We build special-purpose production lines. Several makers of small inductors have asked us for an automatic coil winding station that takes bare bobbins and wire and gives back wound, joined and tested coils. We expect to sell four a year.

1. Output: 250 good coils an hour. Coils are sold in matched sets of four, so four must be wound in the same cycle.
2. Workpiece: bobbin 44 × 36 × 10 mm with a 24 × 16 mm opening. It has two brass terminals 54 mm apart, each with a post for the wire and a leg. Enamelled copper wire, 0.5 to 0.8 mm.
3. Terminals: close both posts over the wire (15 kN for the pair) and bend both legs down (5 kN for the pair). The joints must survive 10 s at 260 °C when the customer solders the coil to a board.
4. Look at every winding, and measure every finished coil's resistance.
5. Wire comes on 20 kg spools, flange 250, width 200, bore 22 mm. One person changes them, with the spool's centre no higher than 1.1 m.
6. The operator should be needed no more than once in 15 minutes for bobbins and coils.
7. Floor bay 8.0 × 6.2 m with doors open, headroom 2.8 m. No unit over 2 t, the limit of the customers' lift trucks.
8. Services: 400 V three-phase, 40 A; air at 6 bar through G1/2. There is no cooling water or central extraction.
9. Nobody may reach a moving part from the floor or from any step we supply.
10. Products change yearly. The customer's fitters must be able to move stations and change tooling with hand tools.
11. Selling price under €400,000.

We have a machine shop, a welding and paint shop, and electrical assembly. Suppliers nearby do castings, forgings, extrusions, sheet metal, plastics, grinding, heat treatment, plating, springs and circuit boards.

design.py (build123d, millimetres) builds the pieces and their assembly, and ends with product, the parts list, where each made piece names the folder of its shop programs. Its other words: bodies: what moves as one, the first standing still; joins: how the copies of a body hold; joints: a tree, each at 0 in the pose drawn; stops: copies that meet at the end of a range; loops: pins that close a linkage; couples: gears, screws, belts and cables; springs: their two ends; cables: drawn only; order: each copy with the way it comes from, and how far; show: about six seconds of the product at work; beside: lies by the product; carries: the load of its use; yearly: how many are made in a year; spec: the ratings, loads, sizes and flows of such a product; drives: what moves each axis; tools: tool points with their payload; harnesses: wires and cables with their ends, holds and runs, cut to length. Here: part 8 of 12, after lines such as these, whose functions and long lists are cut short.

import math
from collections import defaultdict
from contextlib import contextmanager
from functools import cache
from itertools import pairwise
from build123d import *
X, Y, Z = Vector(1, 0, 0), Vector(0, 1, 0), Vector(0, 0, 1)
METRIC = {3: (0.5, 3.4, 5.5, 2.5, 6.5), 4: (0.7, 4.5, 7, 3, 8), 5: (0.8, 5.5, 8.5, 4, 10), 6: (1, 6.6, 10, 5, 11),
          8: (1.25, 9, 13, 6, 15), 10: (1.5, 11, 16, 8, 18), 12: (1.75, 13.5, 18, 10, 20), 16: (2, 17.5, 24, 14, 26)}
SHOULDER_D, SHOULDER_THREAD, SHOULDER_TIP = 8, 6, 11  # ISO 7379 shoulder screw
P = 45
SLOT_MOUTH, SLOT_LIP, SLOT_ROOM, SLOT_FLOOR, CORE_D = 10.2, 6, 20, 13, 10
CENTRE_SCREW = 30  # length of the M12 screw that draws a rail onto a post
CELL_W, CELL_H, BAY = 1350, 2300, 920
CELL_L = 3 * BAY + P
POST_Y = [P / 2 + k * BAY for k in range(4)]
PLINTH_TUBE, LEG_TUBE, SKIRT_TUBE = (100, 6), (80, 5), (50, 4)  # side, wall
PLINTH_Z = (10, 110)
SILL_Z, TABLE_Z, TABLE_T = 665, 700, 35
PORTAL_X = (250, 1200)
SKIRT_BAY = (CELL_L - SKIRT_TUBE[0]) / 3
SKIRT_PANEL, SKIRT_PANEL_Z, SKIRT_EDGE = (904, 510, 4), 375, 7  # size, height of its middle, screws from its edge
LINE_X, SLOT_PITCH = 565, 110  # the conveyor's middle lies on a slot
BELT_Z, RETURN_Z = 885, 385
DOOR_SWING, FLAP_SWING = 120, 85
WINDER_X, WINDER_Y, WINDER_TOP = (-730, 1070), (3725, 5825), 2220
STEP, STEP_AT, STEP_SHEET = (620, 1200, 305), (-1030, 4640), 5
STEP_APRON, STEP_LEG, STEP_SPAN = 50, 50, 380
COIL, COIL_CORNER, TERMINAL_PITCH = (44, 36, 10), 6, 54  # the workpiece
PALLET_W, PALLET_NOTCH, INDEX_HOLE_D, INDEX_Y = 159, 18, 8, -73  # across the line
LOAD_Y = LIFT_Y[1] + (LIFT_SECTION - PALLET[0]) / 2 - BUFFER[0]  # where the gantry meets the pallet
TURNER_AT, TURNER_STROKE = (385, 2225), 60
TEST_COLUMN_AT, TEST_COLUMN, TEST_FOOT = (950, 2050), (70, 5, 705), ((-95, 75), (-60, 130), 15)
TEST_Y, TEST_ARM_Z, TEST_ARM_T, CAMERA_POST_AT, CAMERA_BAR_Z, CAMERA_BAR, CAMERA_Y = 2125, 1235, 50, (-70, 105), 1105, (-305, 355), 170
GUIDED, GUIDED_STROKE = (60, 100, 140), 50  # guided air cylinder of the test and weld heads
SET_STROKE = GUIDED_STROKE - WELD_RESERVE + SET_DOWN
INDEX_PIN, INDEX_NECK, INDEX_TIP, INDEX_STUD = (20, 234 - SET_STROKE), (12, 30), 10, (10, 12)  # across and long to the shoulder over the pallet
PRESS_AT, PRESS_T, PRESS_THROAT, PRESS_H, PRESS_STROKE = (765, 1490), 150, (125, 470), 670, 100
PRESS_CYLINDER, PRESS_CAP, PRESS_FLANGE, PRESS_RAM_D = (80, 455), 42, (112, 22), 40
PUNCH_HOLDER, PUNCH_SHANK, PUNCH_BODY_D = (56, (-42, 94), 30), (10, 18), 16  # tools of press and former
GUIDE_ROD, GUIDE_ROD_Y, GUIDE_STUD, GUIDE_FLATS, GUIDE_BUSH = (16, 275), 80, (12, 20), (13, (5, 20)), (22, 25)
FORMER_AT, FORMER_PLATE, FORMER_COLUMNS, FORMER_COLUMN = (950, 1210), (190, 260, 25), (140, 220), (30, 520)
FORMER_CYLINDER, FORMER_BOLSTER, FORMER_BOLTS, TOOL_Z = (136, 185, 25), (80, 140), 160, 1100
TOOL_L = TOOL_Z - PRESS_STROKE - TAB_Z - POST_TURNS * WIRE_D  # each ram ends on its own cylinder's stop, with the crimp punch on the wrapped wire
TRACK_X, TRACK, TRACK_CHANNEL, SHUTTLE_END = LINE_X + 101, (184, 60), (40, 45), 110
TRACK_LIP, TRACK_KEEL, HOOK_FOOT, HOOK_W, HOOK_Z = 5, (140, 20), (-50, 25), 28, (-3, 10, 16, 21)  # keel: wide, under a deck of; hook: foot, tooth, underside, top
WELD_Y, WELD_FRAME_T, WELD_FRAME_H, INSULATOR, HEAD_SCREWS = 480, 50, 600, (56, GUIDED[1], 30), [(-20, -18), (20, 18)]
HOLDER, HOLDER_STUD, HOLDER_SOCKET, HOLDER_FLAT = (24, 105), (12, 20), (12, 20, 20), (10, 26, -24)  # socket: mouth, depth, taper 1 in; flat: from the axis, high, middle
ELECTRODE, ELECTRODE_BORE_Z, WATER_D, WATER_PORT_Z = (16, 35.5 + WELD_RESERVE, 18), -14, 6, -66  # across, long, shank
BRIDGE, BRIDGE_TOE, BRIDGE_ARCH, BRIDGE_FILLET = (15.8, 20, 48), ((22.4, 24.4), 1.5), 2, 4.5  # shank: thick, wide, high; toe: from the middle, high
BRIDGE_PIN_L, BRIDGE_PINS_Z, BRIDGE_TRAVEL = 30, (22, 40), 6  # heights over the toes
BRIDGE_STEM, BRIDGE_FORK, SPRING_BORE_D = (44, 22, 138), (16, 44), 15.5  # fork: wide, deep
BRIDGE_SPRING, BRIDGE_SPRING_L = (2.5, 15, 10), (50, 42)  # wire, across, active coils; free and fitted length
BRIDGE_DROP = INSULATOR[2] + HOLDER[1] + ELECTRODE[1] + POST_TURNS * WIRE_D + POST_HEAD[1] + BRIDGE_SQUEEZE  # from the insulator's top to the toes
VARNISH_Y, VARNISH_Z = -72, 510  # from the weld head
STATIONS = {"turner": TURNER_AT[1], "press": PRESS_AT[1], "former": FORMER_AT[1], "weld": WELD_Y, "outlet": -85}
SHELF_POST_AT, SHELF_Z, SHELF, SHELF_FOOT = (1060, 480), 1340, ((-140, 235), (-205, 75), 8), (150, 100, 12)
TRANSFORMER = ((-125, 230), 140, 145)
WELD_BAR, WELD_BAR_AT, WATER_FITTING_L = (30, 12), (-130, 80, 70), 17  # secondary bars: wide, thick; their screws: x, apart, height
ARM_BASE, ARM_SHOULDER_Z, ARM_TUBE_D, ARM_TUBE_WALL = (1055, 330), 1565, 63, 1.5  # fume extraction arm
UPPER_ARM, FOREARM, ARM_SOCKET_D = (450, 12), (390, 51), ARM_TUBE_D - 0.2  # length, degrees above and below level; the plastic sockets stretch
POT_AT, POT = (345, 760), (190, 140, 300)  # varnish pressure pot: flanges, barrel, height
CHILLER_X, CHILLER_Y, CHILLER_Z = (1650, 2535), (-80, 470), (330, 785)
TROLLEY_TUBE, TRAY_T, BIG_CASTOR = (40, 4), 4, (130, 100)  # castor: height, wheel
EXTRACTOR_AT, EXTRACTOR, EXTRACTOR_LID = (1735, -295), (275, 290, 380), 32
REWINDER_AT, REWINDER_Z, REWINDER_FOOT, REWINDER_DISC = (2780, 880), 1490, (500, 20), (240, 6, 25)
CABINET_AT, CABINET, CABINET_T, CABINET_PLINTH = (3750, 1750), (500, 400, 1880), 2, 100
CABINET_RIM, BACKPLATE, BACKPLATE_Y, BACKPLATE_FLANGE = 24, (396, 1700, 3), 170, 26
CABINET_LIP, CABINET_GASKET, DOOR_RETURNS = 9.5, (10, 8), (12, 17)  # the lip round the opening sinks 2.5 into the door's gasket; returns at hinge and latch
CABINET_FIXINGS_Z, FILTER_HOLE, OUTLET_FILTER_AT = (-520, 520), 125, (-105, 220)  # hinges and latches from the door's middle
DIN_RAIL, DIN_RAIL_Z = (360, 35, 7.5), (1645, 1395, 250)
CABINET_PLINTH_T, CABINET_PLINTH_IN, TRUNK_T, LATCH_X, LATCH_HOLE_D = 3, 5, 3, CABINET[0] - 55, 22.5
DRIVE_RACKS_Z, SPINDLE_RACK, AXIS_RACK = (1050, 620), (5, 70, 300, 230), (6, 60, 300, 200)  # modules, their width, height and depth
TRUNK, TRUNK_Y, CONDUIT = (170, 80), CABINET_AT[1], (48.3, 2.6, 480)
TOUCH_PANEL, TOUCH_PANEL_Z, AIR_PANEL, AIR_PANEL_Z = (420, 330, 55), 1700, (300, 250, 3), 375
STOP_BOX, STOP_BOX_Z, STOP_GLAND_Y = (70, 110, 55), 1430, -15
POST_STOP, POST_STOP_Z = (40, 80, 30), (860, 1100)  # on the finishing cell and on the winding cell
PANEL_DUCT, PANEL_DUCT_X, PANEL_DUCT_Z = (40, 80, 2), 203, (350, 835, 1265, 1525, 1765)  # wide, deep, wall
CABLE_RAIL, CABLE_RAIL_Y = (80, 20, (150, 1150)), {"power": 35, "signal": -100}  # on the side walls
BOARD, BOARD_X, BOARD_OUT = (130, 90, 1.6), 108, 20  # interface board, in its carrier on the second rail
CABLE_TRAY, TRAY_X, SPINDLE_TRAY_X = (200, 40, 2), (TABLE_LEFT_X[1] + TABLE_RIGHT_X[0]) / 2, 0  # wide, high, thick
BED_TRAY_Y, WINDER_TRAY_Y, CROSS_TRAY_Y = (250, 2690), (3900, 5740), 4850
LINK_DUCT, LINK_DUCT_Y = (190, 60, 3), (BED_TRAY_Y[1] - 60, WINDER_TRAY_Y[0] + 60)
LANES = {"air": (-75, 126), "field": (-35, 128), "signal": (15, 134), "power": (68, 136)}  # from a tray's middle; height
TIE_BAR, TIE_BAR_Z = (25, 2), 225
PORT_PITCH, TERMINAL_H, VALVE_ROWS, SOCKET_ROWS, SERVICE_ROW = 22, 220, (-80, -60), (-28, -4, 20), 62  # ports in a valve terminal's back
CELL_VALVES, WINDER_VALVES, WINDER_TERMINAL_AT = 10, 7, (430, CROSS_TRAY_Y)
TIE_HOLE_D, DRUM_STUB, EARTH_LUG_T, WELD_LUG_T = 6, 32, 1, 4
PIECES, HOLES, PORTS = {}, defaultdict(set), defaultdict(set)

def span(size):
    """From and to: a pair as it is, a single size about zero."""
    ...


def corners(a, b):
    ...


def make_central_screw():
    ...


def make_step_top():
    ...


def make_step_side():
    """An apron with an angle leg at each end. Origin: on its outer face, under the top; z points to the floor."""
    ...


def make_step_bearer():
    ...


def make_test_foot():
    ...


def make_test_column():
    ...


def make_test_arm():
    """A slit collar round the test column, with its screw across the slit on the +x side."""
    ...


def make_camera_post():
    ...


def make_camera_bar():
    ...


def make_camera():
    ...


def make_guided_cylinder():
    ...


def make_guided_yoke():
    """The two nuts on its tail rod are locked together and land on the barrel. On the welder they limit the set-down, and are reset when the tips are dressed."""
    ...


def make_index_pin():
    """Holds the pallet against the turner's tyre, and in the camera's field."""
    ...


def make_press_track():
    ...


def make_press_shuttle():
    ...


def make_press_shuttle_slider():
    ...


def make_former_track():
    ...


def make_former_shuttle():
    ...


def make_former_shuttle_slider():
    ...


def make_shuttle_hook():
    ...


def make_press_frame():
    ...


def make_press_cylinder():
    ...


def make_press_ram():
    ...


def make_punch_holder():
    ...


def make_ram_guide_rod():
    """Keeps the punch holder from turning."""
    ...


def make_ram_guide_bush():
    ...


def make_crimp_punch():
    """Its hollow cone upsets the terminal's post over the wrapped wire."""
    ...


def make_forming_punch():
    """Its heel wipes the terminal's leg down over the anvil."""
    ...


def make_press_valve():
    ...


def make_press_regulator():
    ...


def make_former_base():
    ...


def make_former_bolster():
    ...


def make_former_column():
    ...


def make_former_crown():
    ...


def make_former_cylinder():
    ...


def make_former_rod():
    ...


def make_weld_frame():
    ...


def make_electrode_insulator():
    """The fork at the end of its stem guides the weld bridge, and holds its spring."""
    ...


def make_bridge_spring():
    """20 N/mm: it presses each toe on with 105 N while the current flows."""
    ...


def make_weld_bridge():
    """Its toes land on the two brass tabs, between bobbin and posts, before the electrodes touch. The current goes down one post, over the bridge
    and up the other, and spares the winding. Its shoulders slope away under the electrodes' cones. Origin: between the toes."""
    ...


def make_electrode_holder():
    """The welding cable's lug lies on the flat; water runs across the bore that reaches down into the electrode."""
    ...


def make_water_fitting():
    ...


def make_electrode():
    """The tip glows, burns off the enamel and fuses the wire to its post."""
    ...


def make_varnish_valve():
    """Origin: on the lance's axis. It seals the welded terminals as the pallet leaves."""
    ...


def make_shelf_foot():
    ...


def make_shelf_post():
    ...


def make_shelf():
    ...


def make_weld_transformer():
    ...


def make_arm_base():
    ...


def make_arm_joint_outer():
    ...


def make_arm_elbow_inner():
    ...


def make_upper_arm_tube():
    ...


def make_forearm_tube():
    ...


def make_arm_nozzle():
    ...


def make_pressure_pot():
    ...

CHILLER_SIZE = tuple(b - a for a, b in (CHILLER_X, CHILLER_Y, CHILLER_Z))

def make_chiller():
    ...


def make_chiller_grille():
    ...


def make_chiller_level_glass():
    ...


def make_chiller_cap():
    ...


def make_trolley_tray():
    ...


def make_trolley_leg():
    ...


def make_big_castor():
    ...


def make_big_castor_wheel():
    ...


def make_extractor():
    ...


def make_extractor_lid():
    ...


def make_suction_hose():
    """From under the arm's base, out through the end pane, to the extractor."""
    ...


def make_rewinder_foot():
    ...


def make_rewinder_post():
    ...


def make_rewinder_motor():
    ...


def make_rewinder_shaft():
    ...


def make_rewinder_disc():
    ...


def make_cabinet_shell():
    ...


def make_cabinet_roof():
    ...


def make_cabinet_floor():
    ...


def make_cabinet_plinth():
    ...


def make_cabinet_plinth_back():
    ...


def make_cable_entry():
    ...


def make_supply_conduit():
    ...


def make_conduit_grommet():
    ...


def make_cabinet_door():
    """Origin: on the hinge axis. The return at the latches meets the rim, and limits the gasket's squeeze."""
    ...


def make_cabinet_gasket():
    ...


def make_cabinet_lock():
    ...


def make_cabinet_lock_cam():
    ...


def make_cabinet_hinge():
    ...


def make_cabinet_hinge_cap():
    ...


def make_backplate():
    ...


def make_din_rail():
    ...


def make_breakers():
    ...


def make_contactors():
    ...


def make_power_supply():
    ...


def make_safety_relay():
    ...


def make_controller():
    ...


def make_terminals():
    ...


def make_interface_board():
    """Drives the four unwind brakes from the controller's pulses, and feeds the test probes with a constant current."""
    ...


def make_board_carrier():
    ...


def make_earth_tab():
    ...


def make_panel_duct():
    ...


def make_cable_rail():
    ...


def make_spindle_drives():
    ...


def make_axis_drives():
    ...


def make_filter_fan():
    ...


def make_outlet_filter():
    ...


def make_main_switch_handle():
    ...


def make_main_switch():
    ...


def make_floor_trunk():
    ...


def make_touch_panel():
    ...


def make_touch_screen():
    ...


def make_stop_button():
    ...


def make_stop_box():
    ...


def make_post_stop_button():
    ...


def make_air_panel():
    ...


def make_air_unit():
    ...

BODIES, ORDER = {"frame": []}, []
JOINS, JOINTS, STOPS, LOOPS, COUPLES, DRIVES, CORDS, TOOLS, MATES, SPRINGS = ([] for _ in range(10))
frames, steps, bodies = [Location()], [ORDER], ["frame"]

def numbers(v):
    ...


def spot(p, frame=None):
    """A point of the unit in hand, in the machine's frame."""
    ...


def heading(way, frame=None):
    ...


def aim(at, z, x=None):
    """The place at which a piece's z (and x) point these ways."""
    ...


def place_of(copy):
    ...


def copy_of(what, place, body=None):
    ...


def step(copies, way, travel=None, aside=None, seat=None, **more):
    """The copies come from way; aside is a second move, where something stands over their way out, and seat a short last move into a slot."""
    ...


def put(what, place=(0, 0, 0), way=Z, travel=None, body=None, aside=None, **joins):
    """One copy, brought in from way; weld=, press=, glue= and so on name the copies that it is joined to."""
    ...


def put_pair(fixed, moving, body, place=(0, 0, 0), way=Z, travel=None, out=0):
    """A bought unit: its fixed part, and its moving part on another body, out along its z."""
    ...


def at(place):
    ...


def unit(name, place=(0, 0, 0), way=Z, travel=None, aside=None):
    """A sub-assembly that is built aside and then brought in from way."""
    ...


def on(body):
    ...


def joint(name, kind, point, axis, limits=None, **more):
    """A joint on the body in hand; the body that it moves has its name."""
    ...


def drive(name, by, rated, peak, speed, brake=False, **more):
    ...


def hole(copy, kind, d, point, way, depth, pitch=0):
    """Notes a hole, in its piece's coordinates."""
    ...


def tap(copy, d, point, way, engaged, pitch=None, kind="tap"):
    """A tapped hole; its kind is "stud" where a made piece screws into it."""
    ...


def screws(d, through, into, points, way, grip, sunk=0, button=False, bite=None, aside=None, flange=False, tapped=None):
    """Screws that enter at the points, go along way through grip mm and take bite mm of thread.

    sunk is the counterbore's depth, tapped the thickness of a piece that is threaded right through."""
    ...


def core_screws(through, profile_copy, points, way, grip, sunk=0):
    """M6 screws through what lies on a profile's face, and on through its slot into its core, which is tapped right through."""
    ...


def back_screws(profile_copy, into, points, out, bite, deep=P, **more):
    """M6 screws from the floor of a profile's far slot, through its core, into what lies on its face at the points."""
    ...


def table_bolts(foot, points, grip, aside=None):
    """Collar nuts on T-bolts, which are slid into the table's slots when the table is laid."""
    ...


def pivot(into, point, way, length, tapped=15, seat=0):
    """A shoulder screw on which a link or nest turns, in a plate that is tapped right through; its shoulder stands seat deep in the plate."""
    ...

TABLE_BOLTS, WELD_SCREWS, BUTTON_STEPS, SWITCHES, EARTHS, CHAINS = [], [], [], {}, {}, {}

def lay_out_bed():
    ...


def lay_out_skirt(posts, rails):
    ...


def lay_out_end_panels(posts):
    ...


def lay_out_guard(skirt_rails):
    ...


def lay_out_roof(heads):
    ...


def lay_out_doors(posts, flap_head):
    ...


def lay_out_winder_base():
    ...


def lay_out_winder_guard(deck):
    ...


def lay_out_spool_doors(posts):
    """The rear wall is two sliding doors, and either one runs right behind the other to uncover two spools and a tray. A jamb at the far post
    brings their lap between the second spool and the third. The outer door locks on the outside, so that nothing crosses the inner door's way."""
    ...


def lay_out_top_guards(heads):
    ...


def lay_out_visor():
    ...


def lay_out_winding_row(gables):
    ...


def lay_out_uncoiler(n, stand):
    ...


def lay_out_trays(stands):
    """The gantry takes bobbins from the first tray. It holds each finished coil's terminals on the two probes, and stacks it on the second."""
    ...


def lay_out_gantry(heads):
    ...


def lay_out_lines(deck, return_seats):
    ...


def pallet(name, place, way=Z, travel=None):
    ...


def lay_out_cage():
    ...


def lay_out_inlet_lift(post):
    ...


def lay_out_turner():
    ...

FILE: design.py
def guided_head(name, carrier, height, stroke_z):
    """A guided cylinder over the line, screwed to the face on its +x side."""
    head = joint(name, "slide", (0, 0, height), -Z, (0, SET_STROKE))
    cylinder = put_pair(make_guided_cylinder, make_guided_yoke, head, (0, 0, height), -X)
    screws(6, cylinder[0], carrier, [(-GUIDED[0] / 2, v, w) for v, w in stroke_z], X, GUIDED[0], 30)
    drive(head, cylinder, 680, 750, 200, True)
    STOPS.append({"joint": head, "at": SET_STROKE, "between": cylinder[::-1]})
    return head, cylinder[1]


def lay_out_bridge(insulator):
    """The bridge slides on two shoulder screws across the insulator's fork, and its spring pushes it out against the upper one."""
    head, slide = bodies[-1], joint("weld bridge", "slide", (0, 0, sum(BRIDGE_PINS_Z) / 2), Z, (0, BRIDGE_TRAVEL))
    spring, cheek = put(make_bridge_spring, (0, 0, BRIDGE[2]), -Z), (BRIDGE_STEM[0] - BRIDGE_FORK[0]) / 2
    SPRINGS.append({"copy": spring, "from": [head, spot((0, 0, BRIDGE[2] + BRIDGE_SPRING_L[1]))], "to": [slide, spot((0, 0, BRIDGE[2]))]})
    bridge = put(make_weld_bridge, way=-Z, travel=50, body=slide)
    for z, reached in zip(BRIDGE_PINS_Z, (BRIDGE_TRAVEL, 0)):
        hole(insulator, "clear", SHOULDER_D, (-BRIDGE_STEM[0] / 2, 0, z), X, cheek)
        pin = pivot(insulator, (BRIDGE_FORK[0] / 2, 0, z), X, BRIDGE_PIN_L, cheek)
        STOPS.append({"joint": slide, "at": reached, "between": [bridge, pin]})


def lay_out_tester():
    r, (x, y) = TEST_COLUMN[0] / 2, TEST_COLUMN_AT
    with unit("test head"):
        foot = put(make_test_foot, (x, y, TABLE_Z))
        column = put(make_test_column, (x, y, TABLE_Z + TEST_FOOT[2]), weld=foot)
        with at((x + CAMERA_POST_AT[0], y + CAMERA_POST_AT[1], 0)):
            post, seat = put(make_camera_post, (0, 0, TABLE_Z + TEST_FOOT[2])), CAMERA_BAR_Z - P / 2
            for end, inward in ((TABLE_Z + TEST_FOOT[2], Z), (seat, -Z)):
                tap(post, 12, (0, 0, end), inward, CENTRE_SCREW - SLOT_LIP)
                put(make_central_screw, aim(Z * end - inward * SLOT_LIP, -inward), -inward, P)
            hole(foot, "clear", METRIC[12][1], (0, 0, TABLE_Z), Z, TEST_FOOT[2])
            hole(foot, "sink", METRIC[12][4], (0, 0, TABLE_Z), Z, TEST_FOOT[2] - SLOT_LIP)
            bar = put(make_camera_bar, aim((0, CAMERA_BAR[0], CAMERA_BAR_Z), Y), Y, 400)
            hole(bar, "clear", 8, (0, 0, seat), Z, P)
            back_screws(bar, put(make_camera, (-P / 2, CAMERA_Y, CAMERA_BAR_Z), -X), [(-P / 2, CAMERA_Y, CAMERA_BAR_Z)], -X, 8)
        arm = put(make_test_arm, (x, y, TEST_ARM_Z), travel=400, clamp=column)
        screws(8, arm, arm, [(x + r + 17, y - 40, TEST_ARM_Z)], Y, 41.5, 18)
        with at((LINE_X, TEST_Y, 0)):
            z = TEST_ARM_Z - 85
            head, yoke = guided_head("index head", arm, z, [(v, TEST_ARM_Z) for v in span(36)])
            seat = (0, STATIONS["turner"] + INDEX_Y - TEST_Y, z - 15)
            put(make_index_pin, aim(seat, -Z), -Z, 20, head)
            tap(yoke, INDEX_STUD[0], seat, Z, INDEX_STUD[1] - 2)
    table_bolts(foot, [(x + u, y) for u in span(SLOT_PITCH)], TEST_FOOT[2], Y * -250)


def shuttle(name, parts, stroke, seat, bolster=None):
    """Draws a pallet off the line, along +x, to the origin; heights from the table. Its track is screwed down through a bolster, or from under its seat."""
    with at((TRACK_X - LINE_X - stroke, 0, BELT_Z - TABLE_Z)):
        bed = put(parts[0], way=-Y)
        mounts = [(LINE_X + stroke - TRACK_X + v / 2, v) for v in span(110)]
        if bolster:
            screws(8, [bed, bolster], seat, [(*p, 0) for p in mounts], -Z, BELT_Z - TABLE_Z - FORMER_PLATE[2], 45)
        else:
            screws(8, seat, bed, [(*p, TABLE_Z - BELT_Z) for p in mounts], Z, PRESS_THROAT[0], 102)
        slide = joint(name, "slide", (stroke, 0, 0), X, (-stroke, 0))
        cylinder = [copy_of(parts[1], (0, 0, -TRACK_CHANNEL[1])), copy_of(parts[2], (stroke + SHUTTLE_END / 2, 0, -TRACK_CHANNEL[1]), slide)]
        step(cylinder, Z, 60)
        screws(5, cylinder[0], bed, [(u, 0, 30 - TRACK_CHANNEL[1]) for u in (12, stroke + SHUTTLE_END - 12)], -Z, 30, 18)
        with on(slide):
            hook = put(make_shuttle_hook, (stroke + SHUTTLE_END / 2, 0, 0), Z, 30)
            screws(5, hook, cylinder[1], [(stroke + SHUTTLE_END / 2 + u, 0, HOOK_Z[3]) for u in span(30)], -Z, HOOK_Z[3] - HOOK_Z[0], 12)
        drive(slide, cylinder, 110, 120, 400)
    return slide, hook


def ram_tooling(ram, punch):
    """The holder with its two punches is screwed onto the ram, and the guide rod comes down through its bush."""
    with at((0, 0, TOOL_Z - TABLE_Z)), on(ram):
        with unit(f"{ram} tool", way=-Z, travel=30):
            holder = put(make_punch_holder)
            for v in span(TERMINAL_PITCH):
                put(punch, aim((0, v, -PUNCH_HOLDER[2]), Z, X * v), -Z, 30, press=holder)
        put(make_ram_guide_rod, (0, GUIDE_ROD_Y, 0), travel=400)
        tap(holder, 16, (0, 0, 0), -Z, PUNCH_HOLDER[2])
        tap(holder, GUIDE_STUD[0], (0, GUIDE_ROD_Y, 0), -Z, PUNCH_HOLDER[2], kind="stud")
        TOOLS.append({"on": holder, "at": spot((0, 0, -TOOL_L)), "payload_kg": 2})


def lay_out_press():
    with unit("crimping press", (*PRESS_AT, TABLE_Z)):
        frame = put(make_press_frame)
        put(make_ram_guide_bush, (0, GUIDE_ROD_Y, PRESS_THROAT[1]), -Z, 40, press=frame)
        for u in span(90):  # for eye bolts
            tap(frame, 16, (u, GUIDE_ROD_Y, PRESS_H), -Z, 27)
        slide, hook = shuttle("press shuttle", (make_press_track, make_press_shuttle, make_press_shuttle_slider), PRESS_AT[0] - LINE_X, frame)
        ram = joint("press", "slide", (0, 0, PRESS_H), -Z, (0, PRESS_STROKE))
        cylinder = [copy_of(make_press_cylinder, (0, 0, PRESS_H)), copy_of(make_press_ram, aim((0, 0, TOOL_Z - TABLE_Z), -Z), ram)]
        step(cylinder, Z, 320)
        screws(10, cylinder[0], frame, [(u, v, PRESS_H + PRESS_FLANGE[1]) for u, v in corners(36, PRESS_FLANGE[0] - 12)], -Z, PRESS_FLANGE[1])
        ram_tooling(ram, make_crimp_punch)
        drive(ram, cylinder, 20000, 20000, 250, True)
        screws(6, put(make_press_valve, (10, 190, 585), Y), frame, [(10 + u, 235, 585) for u in span(100)], -Y, 45, 20)
        screws(6, put(make_press_regulator, (PRESS_T / 2, 150, 585), X), frame, [(PRESS_T / 2 + 56, 166, 585)], -X, 56, 31)
        with on(slide):
            pallet("press pallet", (0, 0, BELT_Z - TABLE_Z), -X)
        hooking = next(k for k, s in enumerate(steps[-1]) if hook in s.get("put", ()))
        steps[-1] += [steps[-1].pop(hooking), steps[-1].pop(hooking)]  # the hook drops into the pallet's groove
    table_bolts(frame, [(LINE_X + 2 * SLOT_PITCH, PRESS_AT[1] + v) for v in (-120, 215)], 25)


def lay_out_former():
    t = FORMER_PLATE[2]
    top = t + FORMER_COLUMN[1]
    with unit("terminal former", (*FORMER_AT, TABLE_Z)):
        base = put(make_former_base)
        bolster = put(make_former_bolster, (0, 0, t))
        shuttle("former shuttle", (make_former_track, make_former_shuttle, make_former_shuttle_slider), FORMER_AT[0] - LINE_X, base, bolster)
        columns = [put(make_former_column, (*p, t)) for p in corners(*FORMER_COLUMNS)]
        crown = put(make_former_crown, (0, 0, top))
        put(make_ram_guide_bush, (0, GUIDE_ROD_Y, top), -Z, 40, press=crown)
        for column, p in zip(columns, corners(*FORMER_COLUMNS)):
            tap(base, 16, (*p, t), -Z, 22, kind="stud")
            screws(10, crown, column, [(*p, top + t)], -Z, t)
        ram = joint("former", "slide", (0, 0, top), -Z, (0, PRESS_STROKE))
        cylinder = put_pair(make_former_cylinder, make_former_rod, ram, aim((0, 0, top + t), -Z), travel=220, out=top + t + TABLE_Z - TOOL_Z)
        screws(12, crown, cylinder[0], [(*p, top) for p in corners(110, 110)], Z, t, bite=30)  # ISO cylinder front 125
        ram_tooling(ram, make_forming_punch)
        drive(ram, cylinder, 6600, 7300, 150, True)
    for u, v in zip(span(SLOT_PITCH), span(FORMER_BOLTS)):
        table_bolts(base, [(FORMER_AT[0] + u, FORMER_AT[1] + v)], t)


def lay_out_welder():
    with unit("weld head", (LINE_X, WELD_Y, TABLE_Z)):
        frame = put(make_weld_frame)
        z = WELD_FRAME_H - GUIDED[2]
        head, yoke = guided_head("weld head", frame, z, [(v, z + 85) for v in span(36)])
        with on(head):
            insulator = put(make_electrode_insulator, (0, 0, z - 15), -Z)
            under = z - 15 - INSULATOR[2]
            screws(6, insulator, yoke, [(*p, under) for p in HEAD_SCREWS], Z, INSULATOR[2], flange=True)
            for v in span(TERMINAL_PITCH):
                with at((0, v, under)):
                    tap(insulator, HOLDER_STUD[0], (0, 0, 0), Z, INSULATOR[2], kind="stud")
                    holder = put(make_electrode_holder, way=-Z, travel=25)
                    tap(holder, 5, (HOLDER_FLAT[0], 0, WATER_PORT_Z), -X, 2 * HOLDER_FLAT[0])  # water in and out
                    for way in (X, -X):
                        put(make_water_fitting, aim(way * HOLDER_FLAT[0] + Z * WATER_PORT_Z, way), way, 20)
                    WELD_SCREWS.extend(screws(8, [], holder, [(HOLDER_FLAT[0] + WELD_LUG_T, 0, HOLDER_FLAT[2])], -X, WELD_LUG_T, bite=16, tapped=HOLDER[0]))
                    put(make_electrode, (0, 0, -HOLDER[1]), -Z, 25, press=holder)
            with at((0, 0, z - 15 - BRIDGE_DROP)):
                lay_out_bridge(insulator)
        varnish = put(make_varnish_valve, (0, VARNISH_Y, VARNISH_Z), -Y)
        screws(6, varnish, frame, [(u, -WELD_FRAME_T / 2 - 6, VARNISH_Z) for u in (62, 88)], Y, 6, button=True, bite=8)
    table_bolts(frame, [(LINE_X + k * SLOT_PITCH, WELD_Y) for k in (2, 3)], 25, Y * 100)
    with unit("transformer stand"):
        with at((*SHELF_POST_AT, 0)):
            foot = put(make_shelf_foot, (0, 0, TABLE_Z))
            shelf = put(make_shelf, (0, 0, SHELF_Z), weld=put(make_shelf_post, (0, 0, TABLE_Z + SHELF_FOOT[2]), weld=foot))
            box = put(make_weld_transformer, (0, 0, SHELF_Z))
            screws(8, box, shelf, [(TRANSFORMER[0][0] + 9, 0, SHELF_Z + 6), (TRANSFORMER[0][1] - 9, 0, SHELF_Z + 6)], -Z, 6)
            lugs = [(WELD_BAR_AT[0], v, SHELF_Z + WELD_BAR_AT[2] + WELD_LUG_T) for v in span(WELD_BAR_AT[1])]
            WELD_SCREWS.extend(screws(8, [], box, lugs, -Z, WELD_LUG_T, bite=16, tapped=WELD_BAR[1]))
        with at(aim((*ARM_BASE, ARM_SHOULDER_Z), Y, -X)):
            upper = joint("fume arm shoulder", "hinge", (0, 0, 0), Z, (-20, 80))
            JOINTS[-1]["holds_by"] = shoulder = [copy_of(make_arm_base, (0, 0, 0)), copy_of(make_arm_joint_outer, Rot(0, 0, UPPER_ARM[1]), upper)]
            step(shoulder, Y)
            screws(5, shoulder[0], shelf, [(u, SHELF_Z + 6 - ARM_SHOULDER_Z, 0) for u in span(94)], -Y, 6, button=True)
            with at(Rot(0, 0, UPPER_ARM[1])), on(upper):
                tube = put(make_upper_arm_tube, aim((95, 0, 0), X), X, 50, press=shoulder[1])
                with at(Pos(UPPER_ARM[0], 0, 0)):
                    fore, bend = joint("fume arm elbow", "hinge", (0, 0, 0), Z, (-30, 60)), Rot(0, 0, -UPPER_ARM[1] - FOREARM[1])
                    JOINTS[-1]["holds_by"] = elbow = [copy_of(make_arm_elbow_inner, Rot(0, 0, 180)), copy_of(make_arm_joint_outer, bend, fore)]
                    step(elbow, X, 50)
                    JOINS.append([tube, elbow[0], "press"])
                    with at(bend), on(fore):
                        tube = put(make_forearm_tube, aim((95, 0, 0), X), X, 50, press=elbow[1])
                        put(make_arm_nozzle, aim((FOREARM[0], 0, 0), X), X, 50, press=tube)
    table_bolts(foot, [(SHELF_POST_AT[0] + u, SHELF_POST_AT[1]) for u in span(SLOT_PITCH)], SHELF_FOOT[2], Y * 150)
    put(make_pressure_pot, (*POT_AT, TABLE_Z), rests="Left table-1")
    return shoulder[0]


def lay_out_step():
    w, length, h = STEP
    with unit("step", (*STEP_AT, 0)):
        top = put(make_step_top, (0, 0, h))
        sides = [put(make_step_side, aim(Z * (h - STEP_SHEET) - inward * (w / 2), -Z, inward), -Z, weld=top) for inward in (X, -X)]
        bearers = [put(make_step_bearer, aim((STEP_SHEET - w / 2, y, h - STEP_SHEET - SKIRT_TUBE[0] / 2), X), -Z, 400, weld=[top, *sides]) for y in span(STEP_SPAN)]
    return [top, *sides, *bearers]

def lay_out_chiller():
    w, d, h = CHILLER_SIZE
    with unit("chiller", (sum(CHILLER_X) / 2, sum(CHILLER_Y) / 2, CHILLER_Z[0])):
        tray = put(make_trolley_tray)
        for p in corners(w - P, d - P - 16):
            leg = put(make_trolley_leg, (*p, BIG_CASTOR[0] - CHILLER_Z[0]), -Z, weld=tray)
            tap(leg, 12, (*p, BIG_CASTOR[0] - CHILLER_Z[0]), Z, 20)
            put_pair(make_big_castor, make_big_castor_wheel, None, Pos(*p, BIG_CASTOR[0] - CHILLER_Z[0]) * Rot(0, 0, 90), -Z)
        parts = [copy_of(make_chiller, (0, 0, 0)), copy_of(make_chiller_grille, (-w / 2, 0, 0)), copy_of(make_chiller_level_glass, (0, -d / 2, 0)),
                 copy_of(make_chiller_cap, (210, 50 - d / 2, h))]
        step(parts, Z)
        screws(8, tray, parts[0], [(u, 0, -4) for u in span(w - 160)], Z, 4, bite=16)


def lay_out_extractor(arm_base):
    parts = [copy_of(make_extractor, (*EXTRACTOR_AT, 0)), copy_of(make_extractor_lid, (*EXTRACTOR_AT, EXTRACTOR[2]))]
    step(parts, Z)
    hose = copy_of(make_suction_hose, (*ARM_BASE, SHELF_Z - 10))
    step([hose], None, in_place="threaded")
    JOINS.extend([hose, spigot, "press"] for spigot in (arm_base, parts[1]))


def lay_out_rewinder():
    with unit("rewinder", (*REWINDER_AT, 0)):
        post = put(make_rewinder_post, (0, 0, REWINDER_FOOT[1]), weld=put(make_rewinder_foot))
        reel = joint("rewinder", "hinge", (0, 0, REWINDER_Z), X)
        with at(aim((25, 0, REWINDER_Z), X, Z)):
            motor = put_pair(make_rewinder_motor, make_rewinder_shaft, reel, way=X)
            screws(6, motor[0], post, [(u, 0, -51) for u in (-72, -98)], Z, 6, button=True, bite=8)
            put(make_rewinder_disc, (0, 0, 8), travel=240, body=reel, press=motor[1])
    drive(reel, motor, 2, 4, 180)


def lay_out_cabinet():
    w, d, h = CABINET
    with unit("control cabinet", (*CABINET_AT, CABINET_PLINTH)):
        shell = put(make_cabinet_shell)
        floor = put(make_cabinet_floor, way=-Z, weld=shell)
        base = put(make_cabinet_plinth, (0, 0, -CABINET_PLINTH), -Z, weld=floor)
        put(make_cabinet_plinth_back, (0, d / 2 - CABINET_PLINTH_IN, -CABINET_PLINTH), Y, weld=[base, floor])
        EARTHS["cabinet"] = put(make_earth_tab, aim((-40, -110, 0), Z, Y), Z, 60, aside=Y * -300, weld=floor)
        put(make_cable_entry, travel=60, aside=Y * -400, snap=floor)
        conduit = put(make_supply_conduit, (0, -130, h + CABINET_T), weld=put(make_cabinet_roof, (0, 0, h), weld=shell))
        put(make_conduit_grommet, (0, -130, h + CABINET_T + CONDUIT[2]), press=conduit)
        put(make_cable_rail, (CABINET_T - w / 2, CABLE_RAIL_Y["signal"], 0), X, 100, aside=Y * -400, weld=shell)
        put(make_cable_rail, Pos(w / 2 - CABINET_T, CABLE_RAIL_Y["power"], 0) * Rot(0, 0, 180), -X, 100, aside=Y * -400, weld=shell)
        with unit("backplate", (0, BACKPLATE_Y, 0), -Y, 400):
            plate = put(make_backplate, (0, 0, h / 2))
            rows = (((make_breakers, -175), (make_contactors, 12), (make_power_supply, 110)),
                    ((make_safety_relay, -175), (make_controller, -115), (make_board_carrier, BOARD_X)), ((make_terminals, -165),))
            for z, row in zip(DIN_RAIL_Z, rows):
                din = put(make_din_rail, (0, 0, z), -Y)
                screws(5, din, plate, [(u, -1, z) for u in span(DIN_RAIL[0] - 30)], Y, 1, button=True, bite=8)
                for device, x in row:
                    put(device, (x, 0, z), X, 400, clamp=din)
            for rack, z in zip((make_spindle_drives, make_axis_drives), DRIVE_RACKS_Z):
                screws(6, put(rack, (0, 0, z), -Y), plate, [(v, -4, z + v) for v in span(320)], Y, 4, button=True)
            put(make_interface_board, aim((BOARD_X, -BOARD_OUT, DIN_RAIL_Z[1]), -Y), -Y, snap="Board carrier-1")
            fixings = [(x, -PANEL_DUCT[2], z) for x, z in zip(span(BACKPLATE[0] - 60), (PANEL_DUCT_Z[0], PANEL_DUCT_Z[-1]))]
            duct = put(make_panel_duct, way=-Y, travel=300)
            screws(4, duct, plate, fixings, Y, PANEL_DUCT[2], button=True, bite=4)
            for point in fixings:
                hole(duct, "clear", 8, point, -Y, PANEL_DUCT[1])  # for the key
        screws(4, shell, plate, [(u, d / 2, h / 2 + v) for u, v in corners(BACKPLATE[0] + BACKPLATE_FLANGE + 6, BACKPLATE[1] - 100)], -Y, CABINET_T, button=True, bite=4)
        put(make_filter_fan, (-w / 2, -40, h - 130), -X, snap=shell)
        put(make_outlet_filter, Pos(w / 2, *OUTLET_FILTER_AT) * Rot(0, 0, 180), X, snap=shell)
        put(make_main_switch, aim((CABINET_T - w / 2, -40, h - 340), -X), X)
        put(make_main_switch_handle, aim((-w / 2, -40, h - 340), -X), -X)
        with at((8 - w / 2, -d / 2 - DOOR_RETURNS[1], h / 2)):
            keys = ("lower cabinet lock", "upper cabinet lock")
            swing = joint("cabinet door", "hinge", (0, 0, 0), -Z, (0, DOOR_SWING), after=dict.fromkeys(keys, 90))
            with unit("cabinet door leaf", way=-X, travel=15, aside=Y * -100), on(swing):
                door = put(make_cabinet_door)
                EARTHS["cabinet door"] = put(make_earth_tab, aim((90, CABINET_T, 420 - h / 2), Y, -Z), Y, weld=door)
                for key, z in zip(keys, CABINET_FIXINGS_Z):
                    with at(aim((LATCH_X, 0, z), -Y, X)):
                        joint(key, "hinge", (0, 0, 0), Z)
                        JOINTS[-1]["holds_by"] = [put(make_cabinet_lock, snap=door), put(make_cabinet_lock_cam, way=-Z, body=key)]
            for z in CABINET_FIXINGS_Z:
                hinge, cap = put_pair(make_cabinet_hinge, make_cabinet_hinge_cap, swing, (0, 0, z), -X)
                JOINS.extend([[hinge, shell, "weld"], [cap, door, "weld"]])
            leaf = [copy for body in (swing, *keys) for copy in BODIES[body]]
            put(make_cabinet_gasket, (w / 2 - 8, CABINET_T, 0), -Y, 40, body=swing, aside=X * w, glue=door)
            steps[-1][-1]["aside"] = dict.fromkeys(leaf, (0, -100, 0))  # the gasket goes on after the welding, with the door ajar
    put(make_floor_trunk, (CELL_W, TRUNK_Y, 0), -Y, 320)


def stop_button(case, point, out, engaged):
    tap(case, 22, point, -out, engaged, 1.5)
    put(make_stop_button, aim(point, out), out)
    BUTTON_STEPS.append(ORDER.pop())


def lay_out_panels(skirt_post):
    with at(Pos(WINDER_X[0], WINDER_Y[1] - P / 2, TOUCH_PANEL_Z) * Rot(0, 180, 0)):
        w, h, d = TOUCH_PANEL
        panel = put(make_touch_panel, way=X)
        core_screws(panel, "Panel post-1", [(6, 0, z) for z in span(120)], -X, 6)
        put(make_touch_screen, way=X, glue=panel)
        stop_button(panel, (d, w + 10, h / 2 - 20), X, 12)
        hole(panel, "clear", 16, (0, w + 10, h / 2 - 20), X, d)
    with at((WINDER_X[0] + 3 * P / 2, WINDER_Y[0], STOP_BOX_Z)):
        box, d = put(make_stop_box, way=-Y), STOP_BOX[2]
        back_screws("Stop post-1", box, [(0, 0, 35)], -Y, 8, tapped=8)
        stop_button(box, (0, -d, 15), -Y, 5)
    for post, place in (("Strut post-1", aim((CELL_W, POST_Y[0], POST_STOP_Z[0]), X, Y)), ("Winder post-1", aim((WINDER_X[1] - P / 2, WINDER_Y[0], POST_STOP_Z[1]), -Y, X))):
        with at(place):
            core_screws(put(make_post_stop_button), post, [(0, -POST_STOP[1] / 2, POST_STOP[2])], -Z, POST_STOP[2], POST_STOP[2] - 5)
    with at((CELL_W + SKIRT_PANEL[2], CELL_L / 2 + SKIRT_BAY + SKIRT_PANEL[0] / 2 - SKIRT_EDGE, AIR_PANEL_Z)):
        t = AIR_PANEL[2]
        panel = put(make_air_panel, way=X)
        screws(5, [panel, "Rear skirt panel-1"], skirt_post, [(t, 0, z) for z in span(200)], -X, t + SKIRT_PANEL[2], button=True, bite=6)
        service = put(make_air_unit, (t, -160, 20), X)
        screws(4, service, panel, [(t + 64, v - 160, 20) for v in span(120)], -X, 64, 50.5, bite=2.5)
        MATES.append([service, "G1/2 port", spot((t + 32, -70, 20)), heading(Y)])


BED_CROSSES, SKIRT_POSTS, SKIRT_RAILS = lay_out_bed()
TABLE_LAID = len(ORDER)
lay_out_press()
lay_out_former()
lay_out_turner()
GUARD_HEADS, GUARD_POSTS = lay_out_guard(SKIRT_RAILS)
DECK, GABLES, UNCOILER_STANDS, TRAY_STANDS, LIFT_POST, WINDER_END = lay_out_winder_base()
lay_out_winding_row(GABLES)
for number, uncoiler_stand in enumerate(UNCOILER_STANDS, 1):
    lay_out_uncoiler(number, uncoiler_stand)
lay_out_trays(TRAY_STANDS)
lay_out_inlet_lift(LIFT_POST)
WINDER_HEADS, REAR_POSTS = lay_out_winder_guard(DECK)
lay_out_end_panels(SKIRT_POSTS)
lay_out_lines(DECK, (BED_CROSSES[0], WINDER_END))
# The pallet rests on the belts, between the inlet lift's buffer and the outlet stop.
with on(joint("line pallet", "slide", (LINE_X, TURNER_AT[1], BELT_Z), -Y, (TURNER_AT[1] - LOAD_Y, TURNER_AT[1] - STATIONS["outlet"]), lifts_off=True)):
    pallet("line pallet", (LINE_X, TURNER_AT[1], BELT_Z))
lay_out_tester()
ARM_FOOT = lay_out_welder()
lay_out_skirt(SKIRT_POSTS, SKIRT_RAILS)
lay_out_gantry(WINDER_HEADS)
lay_out_spool_doors(REAR_POSTS)
lay_out_top_guards(WINDER_HEADS)
lay_out_roof(GUARD_HEADS)
lay_out_doors(GUARD_POSTS, GUARD_HEADS[1])
lay_out_visor()
lay_out_panels(SKIRT_POSTS[1][-1])
lay_out_cage()
STEP_COPIES = lay_out_step()
lay_out_chiller()
lay_out_rewinder()
lay_out_cabinet()
lay_out_extractor(ARM_FOOT)
ORDER += BUTTON_STEPS  # the stop buttons go in once their cables are on
ORDER[TABLE_LAID:TABLE_LAID] = [{"put": [bolt], "from": (0, 1, 0), "travel": CELL_L} for bolt in sorted(TABLE_BOLTS, key=lambda bolt: place_of(bolt).position.Y)]


# ---------------------------------------------------------------- wiring: kinds of line, ends, holds and runs

# Kind, diameter, amps in its supply cores, and its cores as net and colour from pin 1 on
MOTOR_CORES = "U black, V brown, W grey, PE green-yellow"
SPINDLE_CABLE = ("4x1.5 screened orange servo cable, 600 V", 10, 5, MOTOR_CORES)
TRAVERSE_CABLE = ("4x1 screened orange servo cable, 600 V", 10, 1.5, MOTOR_CORES)
TURNER_CABLE = ("4x1 screened grey flex servo cable, 600 V", 10, 1.5, MOTOR_CORES)
GANTRY_CABLE = ("6x0.5 screened orange drag chain cable, 600 V", 9, 2, MOTOR_CORES + ", DSL+ white, DSL- blue")
BRAKED_CABLE = ("8x0.5 screened orange drag chain cable, 600 V", 9, 1, GANTRY_CABLE[3] + ", BR+ red, BR- violet")
ENCODER_CABLE = ("6x0.25 screened green flex encoder cable, twisted pairs", 8, 0.2, "VCC red, GND blue, D+ white, D- brown, C+ green, C- yellow")
PRIMARY_CABLE = ("3x6 screened cable, 600 V", 12.3, 16, "U black, V brown, PE green-yellow")
SUPPLY_CABLE = ("5x10 grey cable, 600 V", 18.4, 28, "L1 brown, L2 black, L3 grey, N blue, PE green-yellow")
CHILLER_CABLE = ("5x1.5 rubber cable, 600 V", 8.8, 2.5, SUPPLY_CABLE[3])
MAINS_CABLE = ("3x1.5 grey cable, 600 V", 7.1, 1.2, "L brown, N blue, PE green-yellow")
FIELD_SUPPLY = ("4x2.5 grey cable", 9.5, 6, "+24V brown, 0V white, 0V blue, +24V black")  # M12 L-coded: logic and valves
BUS_CABLE = ("4x0.34 screened green fieldbus cable, twisted pairs", 6.5, 0, "TD+ yellow, RD+ white, TD- orange, RD- blue")
PATCH_CABLE = ("green Cat6 cable", 6, 0, "")
PANEL_CABLE = ("8x0.5 screened hybrid cable, twisted pairs", 8, 1, "TD+ yellow, TD- orange, RD+ white, RD- green, 0V blue, 0V grey, +24V brown, +24V black")
SENSOR_CABLE = ("4x0.25 grey flex sensor cable", 4.5, 0.1, "+24V brown, B white, 0V blue, A black")
ISLAND_CABLE = ("4x0.34 flex IO-Link cable", 5, 1, "+24V brown, UA white, 0V blue, C/Q black")
NEEDLE_CABLE = ("4x0.25 white flex cable", 4.5, 0.5, "+24V brown, DIR white, 0V blue, STEP black")
DRUM_CABLE = ("4x0.34 flex cable", 4.5, 2.5, "+24V brown, DIR white, 0V blue, RUN black")
SWITCH_CABLE = ("4x0.25 grey cable", 4.5, 0.1, "+24V brown, OSSD1 white, 0V blue, OSSD2 black")
LOCK_CABLE = ("12x0.25 grey cable", 7, 0.4, "LOCK white, +24V brown, OSSD1 green, OSSD2 yellow, REQUEST grey, RESET pink, 0V blue, START red, 11 black, 12 violet, 21 orange, 22 turquoise")
GUARD_LOCK_CABLE = ("5x0.25 grey cable", 5.2, 0.3, SWITCH_CABLE[3] + ", UNLOCK grey")
STOP_CABLE = ("4x0.34 grey cable", 5, 0, "11 brown, 12 white, 21 blue, 22 black")
COIL_CABLE = ("2x0.5 cable", 4.5, 0.5, "A1 brown, A2 blue")
CONTACT_CABLE = ("2x0.5 grey cable", 4.5, 0, "13 brown, 14 blue")
PROBE_CABLE = ("2x0.14 screened flex cable", 3, 0.1, "A1 red, SENSE white")
AIR_4, AIR_6, AIR_8, AIR_10 = ((f"blue PU hose {d}x{inside}", d, 0, "") for d, inside in ((4, 2.5), (6, 4), (8, 6), (10, 8)))
COMMON_NETS, SUPPLY_NETS = ("+24V", "0V", "N", "PE"), ("U", "V", "W", "L", "L1", "L2", "L3", "N", "+24V", "0V", "UA", "VCC", "GND", "A1", "A2", "BR+", "BR-")

# Sockets on bought units: across, high; and how far each kind of plug stands out of its socket
SOCKETS = {"M8": (8, 8), "M12": (12, 10), "M12 power": (12, 10), "M17": (20, 14)}
PLUGS = {"M8": 30, "M12": 40, "M12 power": 46, "M17": 52, "M23": 64, "RJ45": 22, "D-sub": 34, "pluggable 5.08": 10, "ferrule": 5, "ring": 11}
FITTING_WALL, FITTING_L = 2.5, 16

BED_TRAY, WINDER_TRAY, SPINDLE_TRAY, CROSS_TRAY = "Bed tray-1", "Winder tray-1", "Winder tray-2", "Cross tray-1"
CABLE_DUCT, HOSE_DUCT, DUCT_FLOOR, DUCT_Z = "Wiring duct-1", "Wiring duct-2", TABLE_Z - TABLE_T + 2, TABLE_Z - TABLE_T + 18
HARNESSES, lashings = [], []


def family(by):
    """A plug's name without its number of pins."""
    return by.rpartition(" ")[0] or by


def mouth(copy, point, way, out, size):
    """Notes a socket, gland or fitting on a bought unit, and gives its mouth; with out it is an elbow."""
    d, high = size
    knee = Vector(*point) + way * (d / 2 + 3)
    path = [Vector(*point), knee, knee + out * (d / 2 + high)] if out else [Vector(*point), Vector(*point) + way * high]
    PORTS[copy.rpartition("-")[0]].add((d, min(0.6 * d, 8), (numbers(path[0] - way * 2), *map(numbers, path[1:]))))
    return path[-1]


def end(name, copy, by, point, out, row=None, **more):
    """An end of the harness in hand, in its piece's coordinates."""
    place = place_of(copy)
    HARNESSES[-1]["ends"][name] = {"on": copy, "by": by, "at": spot(point, place), "out": heading(out, place), **({"row": heading(row, place)} if row else {}), **more}
    return name


def plug(name, copy, by, point, way, out=None, **more):
    if family(by) in SOCKETS:
        point = mouth(copy, point, way, out, SOCKETS[family(by)])
    return end(name, copy, by, point, out or way, keyed="label", **more)


def gland(name, copy, kind, point, way, out=None):
    """A cable that goes through a gland to the unit's own terminals."""
    return end(name, copy, "lead", mouth(copy, point, way, out, (round(kind[1] + 10), FITTING_L)), out or way)


def fittings(name, copy, kind, points, way, out=None, **more):
    """Push-in fittings side by side, one hose to each."""
    mouths = [mouth(copy, p, way, out, (kind[1] + 2 * FITTING_WALL, FITTING_L)) for p in points]
    pins = {str(k): spot(p, place_of(copy)) for k, p in enumerate(mouths, 1)}
    return end(name, copy, "fitting", sum(mouths, Vector()) / len(mouths), out or way, **({"pins": pins} if len(pins) > 1 else {}), **more)


def lug(name, screw, out, thick=EARTH_LUG_T, size=5, **more):
    """A ring lug under the head of this screw; out is in the frame in hand."""
    return end(name, screw, f"ring M{size}", (0, 0, -thick), Vector(heading(heading(out), place_of(screw).inverse())), Z, **more)


def fork(point, along):
    holds = HARNESSES[-1]["holds"]
    holds[f"h{len(holds) + 1}"] = {"at": spot(point), "along": heading(along)}
    return f"h{len(holds)}"


def tie(copy, point, along, out, wall=0, **more):
    """A cable tie on the face that looks toward out: round the piece, or through two holes in a wall of this thickness."""
    name = fork(point, along)
    HARNESSES[-1]["holds"][name] |= {"tie": copy, **more}
    lashings.append((name, Vector(heading(out)), wall))
    return name


def bends(radius, *way):
    """The points of a line that goes straight from corner to corner, and takes each on this radius."""
    known, points = HARNESSES[-1]["ends"] | HARNESSES[-1]["holds"], []
    corners_of = [Vector(known[p]["at"] if isinstance(p, str) else p) for p in way]
    for before, corner, after in zip(corners_of, corners_of[1:], corners_of[2:]):
        back, ahead = before - corner, after - corner
        reach = min(radius, 0.45 * back.length, 0.45 * ahead.length)
        into, out_of = ([corner + leg.normalized() * (reach * k) for k in (1, 2.5) if reach * k < 0.46 * leg.length] for leg in (back, ahead))
        points += [*into[::-1], corner + (back.normalized() + ahead.normalized()) * (0.28 * reach), *out_of]
    return way[0], *points, way[-1]


def run(*via, duct=None, radius=0, **more):
    """Ends and holds in turn, and between them the points that the line is led through; spare is more length for a joint's travel."""
    via = [v if isinstance(v, (str, int)) else spot(v) for v in (bends(radius, *via) if radius else via)]
    HARNESSES[-1]["runs"].append({"via": via, **({"in": duct} if duct else {}), **more})


def line(kind, source, load):
    """A cable between two ends, or a hose for each of their fittings. Gives the load's end."""
    (what, d, amps, pinout), harness_in_hand = kind, HARNESSES[-1]
    entry = {"kind": what, "d": d, "from": source, "to": load}
    if pins := harness_in_hand["ends"][load].get("pins"):
        harness_in_hand["cables"] += [{**entry, "cores": [[f"{load} {pin}", pin, pin, "blue", 0]]} for pin in pins]
        return load
    for pin, (net, colour) in enumerate((core.split() for core in pinout.split(", ") if core), 1):
        current = amps if net in SUPPLY_NETS else 0 if net == "PE" else 0.02
        entry.setdefault("cores", []).append([net if net in COMMON_NETS else f"{load} {net}", str(pin), str(pin), colour, current])
    harness_in_hand["cables"].append(entry)
    return load


def wires(source, load, size, amps, nets, first=1):
    """Single wires, one for each net, from pin first of the source."""
    colours = {"PE": "green-yellow", "N": "blue", "0V": "white"}
    for pin, net in enumerate(nets.split(", ")):
        section, _, colour = size.rpartition(" ")
        HARNESSES[-1]["wires"].append([net, f"{source}.{first + pin}", f"{load}.{pin + 1}", f"{section} {colours.get(net, colour)}", amps * (net != "PE")])
    return load


def cores(source, load, cable, amps, nets):
    """One core of a cable for each net."""
    what, d, colours = cable
    listed = [[net, str(pin), str(pin), colour, amps * (net != "PE")] for pin, (net, colour) in enumerate(zip(nets.split(", "), colours.split(", ")), 1)]
    HARNESSES[-1]["cables"].append({"kind": what, "d": d, "from": source, "to": load, "cores": listed})
    return load


def bundles(entry):
    """The diameters of the lines between each two ends or holds of a harness."""
    links, passing = defaultdict(set), defaultdict(list)
    for one in entry["runs"]:
        for a, b in pairwise(v for v in one["via"] if isinstance(v, str)):
            links[a].add(b)
            links[b].add(a)
    sizes = [(c["from"], c["to"], c["d"]) for c in entry["cables"]]
    sizes += [(w[1].rpartition(".")[0], w[2].rpartition(".")[0], 1.3 + 1.5 * math.sqrt(float(w[3].split()[0]))) for w in entry["wires"]]
    for source, load, d in sizes:
        ways = [[source]]
        while ways[0][-1] != load:
            ways = ways[1:] + [ways[0] + [n] for n in sorted(links[ways[0][-1]]) if n not in ways[0]]
        for pair in pairwise(ways[0]):
            passing[frozenset(pair)].append(d)
    return passing


def free_length(entry, a, points, b):
    """The length of a smooth curve through the points, from one end or hold to the next."""
    spots = [entry["ends"].get(name) or entry["holds"][name] for name in (a, b)]
    tips = [Vector(s["at"]) + Vector(s["out"]) * PLUGS.get(family(s["by"]), 0) if "out" in s else Vector(s["at"]) for s in spots]
    way, leaving = [tips[0], *map(Vector, points), tips[1]], []
    for s, tip, near in zip(spots, tips, (way[1], way[-2])):
        leaving.append(Vector(s["out"]) if "out" in s else Vector(s["along"]) * math.copysign(1, (near - tip).dot(Vector(s["along"]))))
    return math.ceil(Edge.make_spline(way, [leaving[0].normalized(), -leaving[1].normalized()], scale=False).length) + 3


@contextmanager
def harness(name, **more):
    """Gathers ends, holds, runs and lines; then lays each tie's bundle on its face, and works out the free lengths."""
    entry = {"name": name, "ends": {}, "holds": {}, "runs": [], "cables": [], "wires": [], **more}
    HARNESSES.append(entry)
    yield
    passing = bundles(entry)
    with at(frames[-1].inverse()):
        while lashings:
            hold, out, wall = lashings.pop()
            radius, tied = max(min(sum(ds), 1.25 * math.hypot(*ds)) / 2 for pair, ds in passing.items() if hold in pair), entry["holds"][hold]
            for side in (-1, 1) if wall else ():
                hole(tied["tie"], "clear", TIE_HOLE_D, Vector(tied["at"]) + out.cross(Vector(tied["along"])) * side * max(9, math.ceil(radius) + 5), -out, wall)
            tied["at"] = numbers(Vector(tied["at"]) + out * round(radius + 1, 1))
    for one in entry["runs"]:
        if one.keys() & {"in", "chain"}:
            continue
        via, spare = one["via"], one.pop("spare", 0)
        stops = [k for k, v in enumerate(via) if isinstance(v, str)]
        if len(passing[frozenset(via[k] for k in stops[-2:])]) > 2:
            one.setdefault("cover", "ties")
        for a, b in () if "dressed" in one else reversed(list(pairwise(stops))):
            via.insert(a + 1, free_length(entry, via[a], via[a + 1:b], via[b]) + spare)


def free_ports(valves):
    columns = [(k - (valves - 1) / 2) * PORT_PITCH for k in range(valves)]
    return [(0, y, z) for y in columns for z in VALVE_ROWS], [(0, y, z) for y in columns for z in SOCKET_ROWS]


CELL_TERMINAL, WINDER_TERMINAL = "Valve terminal-1", "Winder terminal-1"
FREE_PORTS = {CELL_TERMINAL: free_ports(CELL_VALVES), WINDER_TERMINAL: free_ports(WINDER_VALVES)}


def on_tie_bar(y):
    return tie("Tie bar-1", (PORTAL_X[0], y, TIE_BAR_Z), X, Z, TIE_BAR[0])


def from_terminal(terminal, gather):
    """Gathers lines at a hold behind a valve terminal. Gives that hold, and the function that serves an end from the next free port."""
    valves, sockets = FREE_PORTS[terminal]

    def serve(kind, load):
        if "hose" in kind[0]:
            source = fittings(f"{load} valve", terminal, kind, [valves.pop(0) for _ in HARNESSES[-1]["ends"][load].get("pins", "1")], X)
        else:
            source = plug(f"{load} port", terminal, f"M12 {max(4, kind[3].count(',') + 1)}", sockets.pop(0), X, **({"fitted_in_place": True} if kind is DRUM_CABLE else {}))
        run(source, gather)
        return line(kind, source, load)
    return gather, serve


@contextmanager
def threaded_lead(name, terminal, pins=4):
    """A unit's own lead, which gets its plug once it has been threaded to the valve terminal."""
    with harness(name):
        yield plug("port", terminal, f"M12 {pins}", FREE_PORTS[terminal][1].pop(0), X, fitted_in_place=True)


def lane(name, y, tray_x=TRAY_X):
    """A point in one of a tray's four lanes, which keep power apart from signals."""
    return tray_x + LANES[name][0], y, LANES[name][1]


def cross_lane(name, x):
    return x, CROSS_TRAY_Y + LANES[name][0], LANES[name][1] + CABLE_TRAY[1]


def branch_offs(start, tray, points, **entering):
    """Lays a trunk along a tray, with a fork at each point but the last; gives the start of the branch that leaves at each."""
    starts = []
    for point in points[:-1]:
        starts.append((fork(point, Y),))
        run(*start, *starts[-1], **(entering if len(start) > 1 else {"duct": tray}))
        start = starts[-1]
    return starts + [(*start, points[-1])]


def tray_tie(tray, name, y):
    return tie(tray, (lane(name, y)[0], y, PLINTH_Z[1] + CABLE_TRAY[2]), Y, Z, CABLE_TRAY[2])


def to_winder(name, *start, duct=BED_TRAY):
    """Along the bed's tray and through the link duct; gives the tie behind it."""
    before, behind = tray_tie(BED_TRAY, name, LINK_DUCT_Y[0] - 50), tray_tie(WINDER_TRAY, name, LINK_DUCT_Y[1] + 50)
    run(*start, before, duct=duct)
    run(before, lane(name, LINK_DUCT_Y[0] + 20), lane(name, LINK_DUCT_Y[1] - 20), behind, duct="Link duct-1")
    return behind
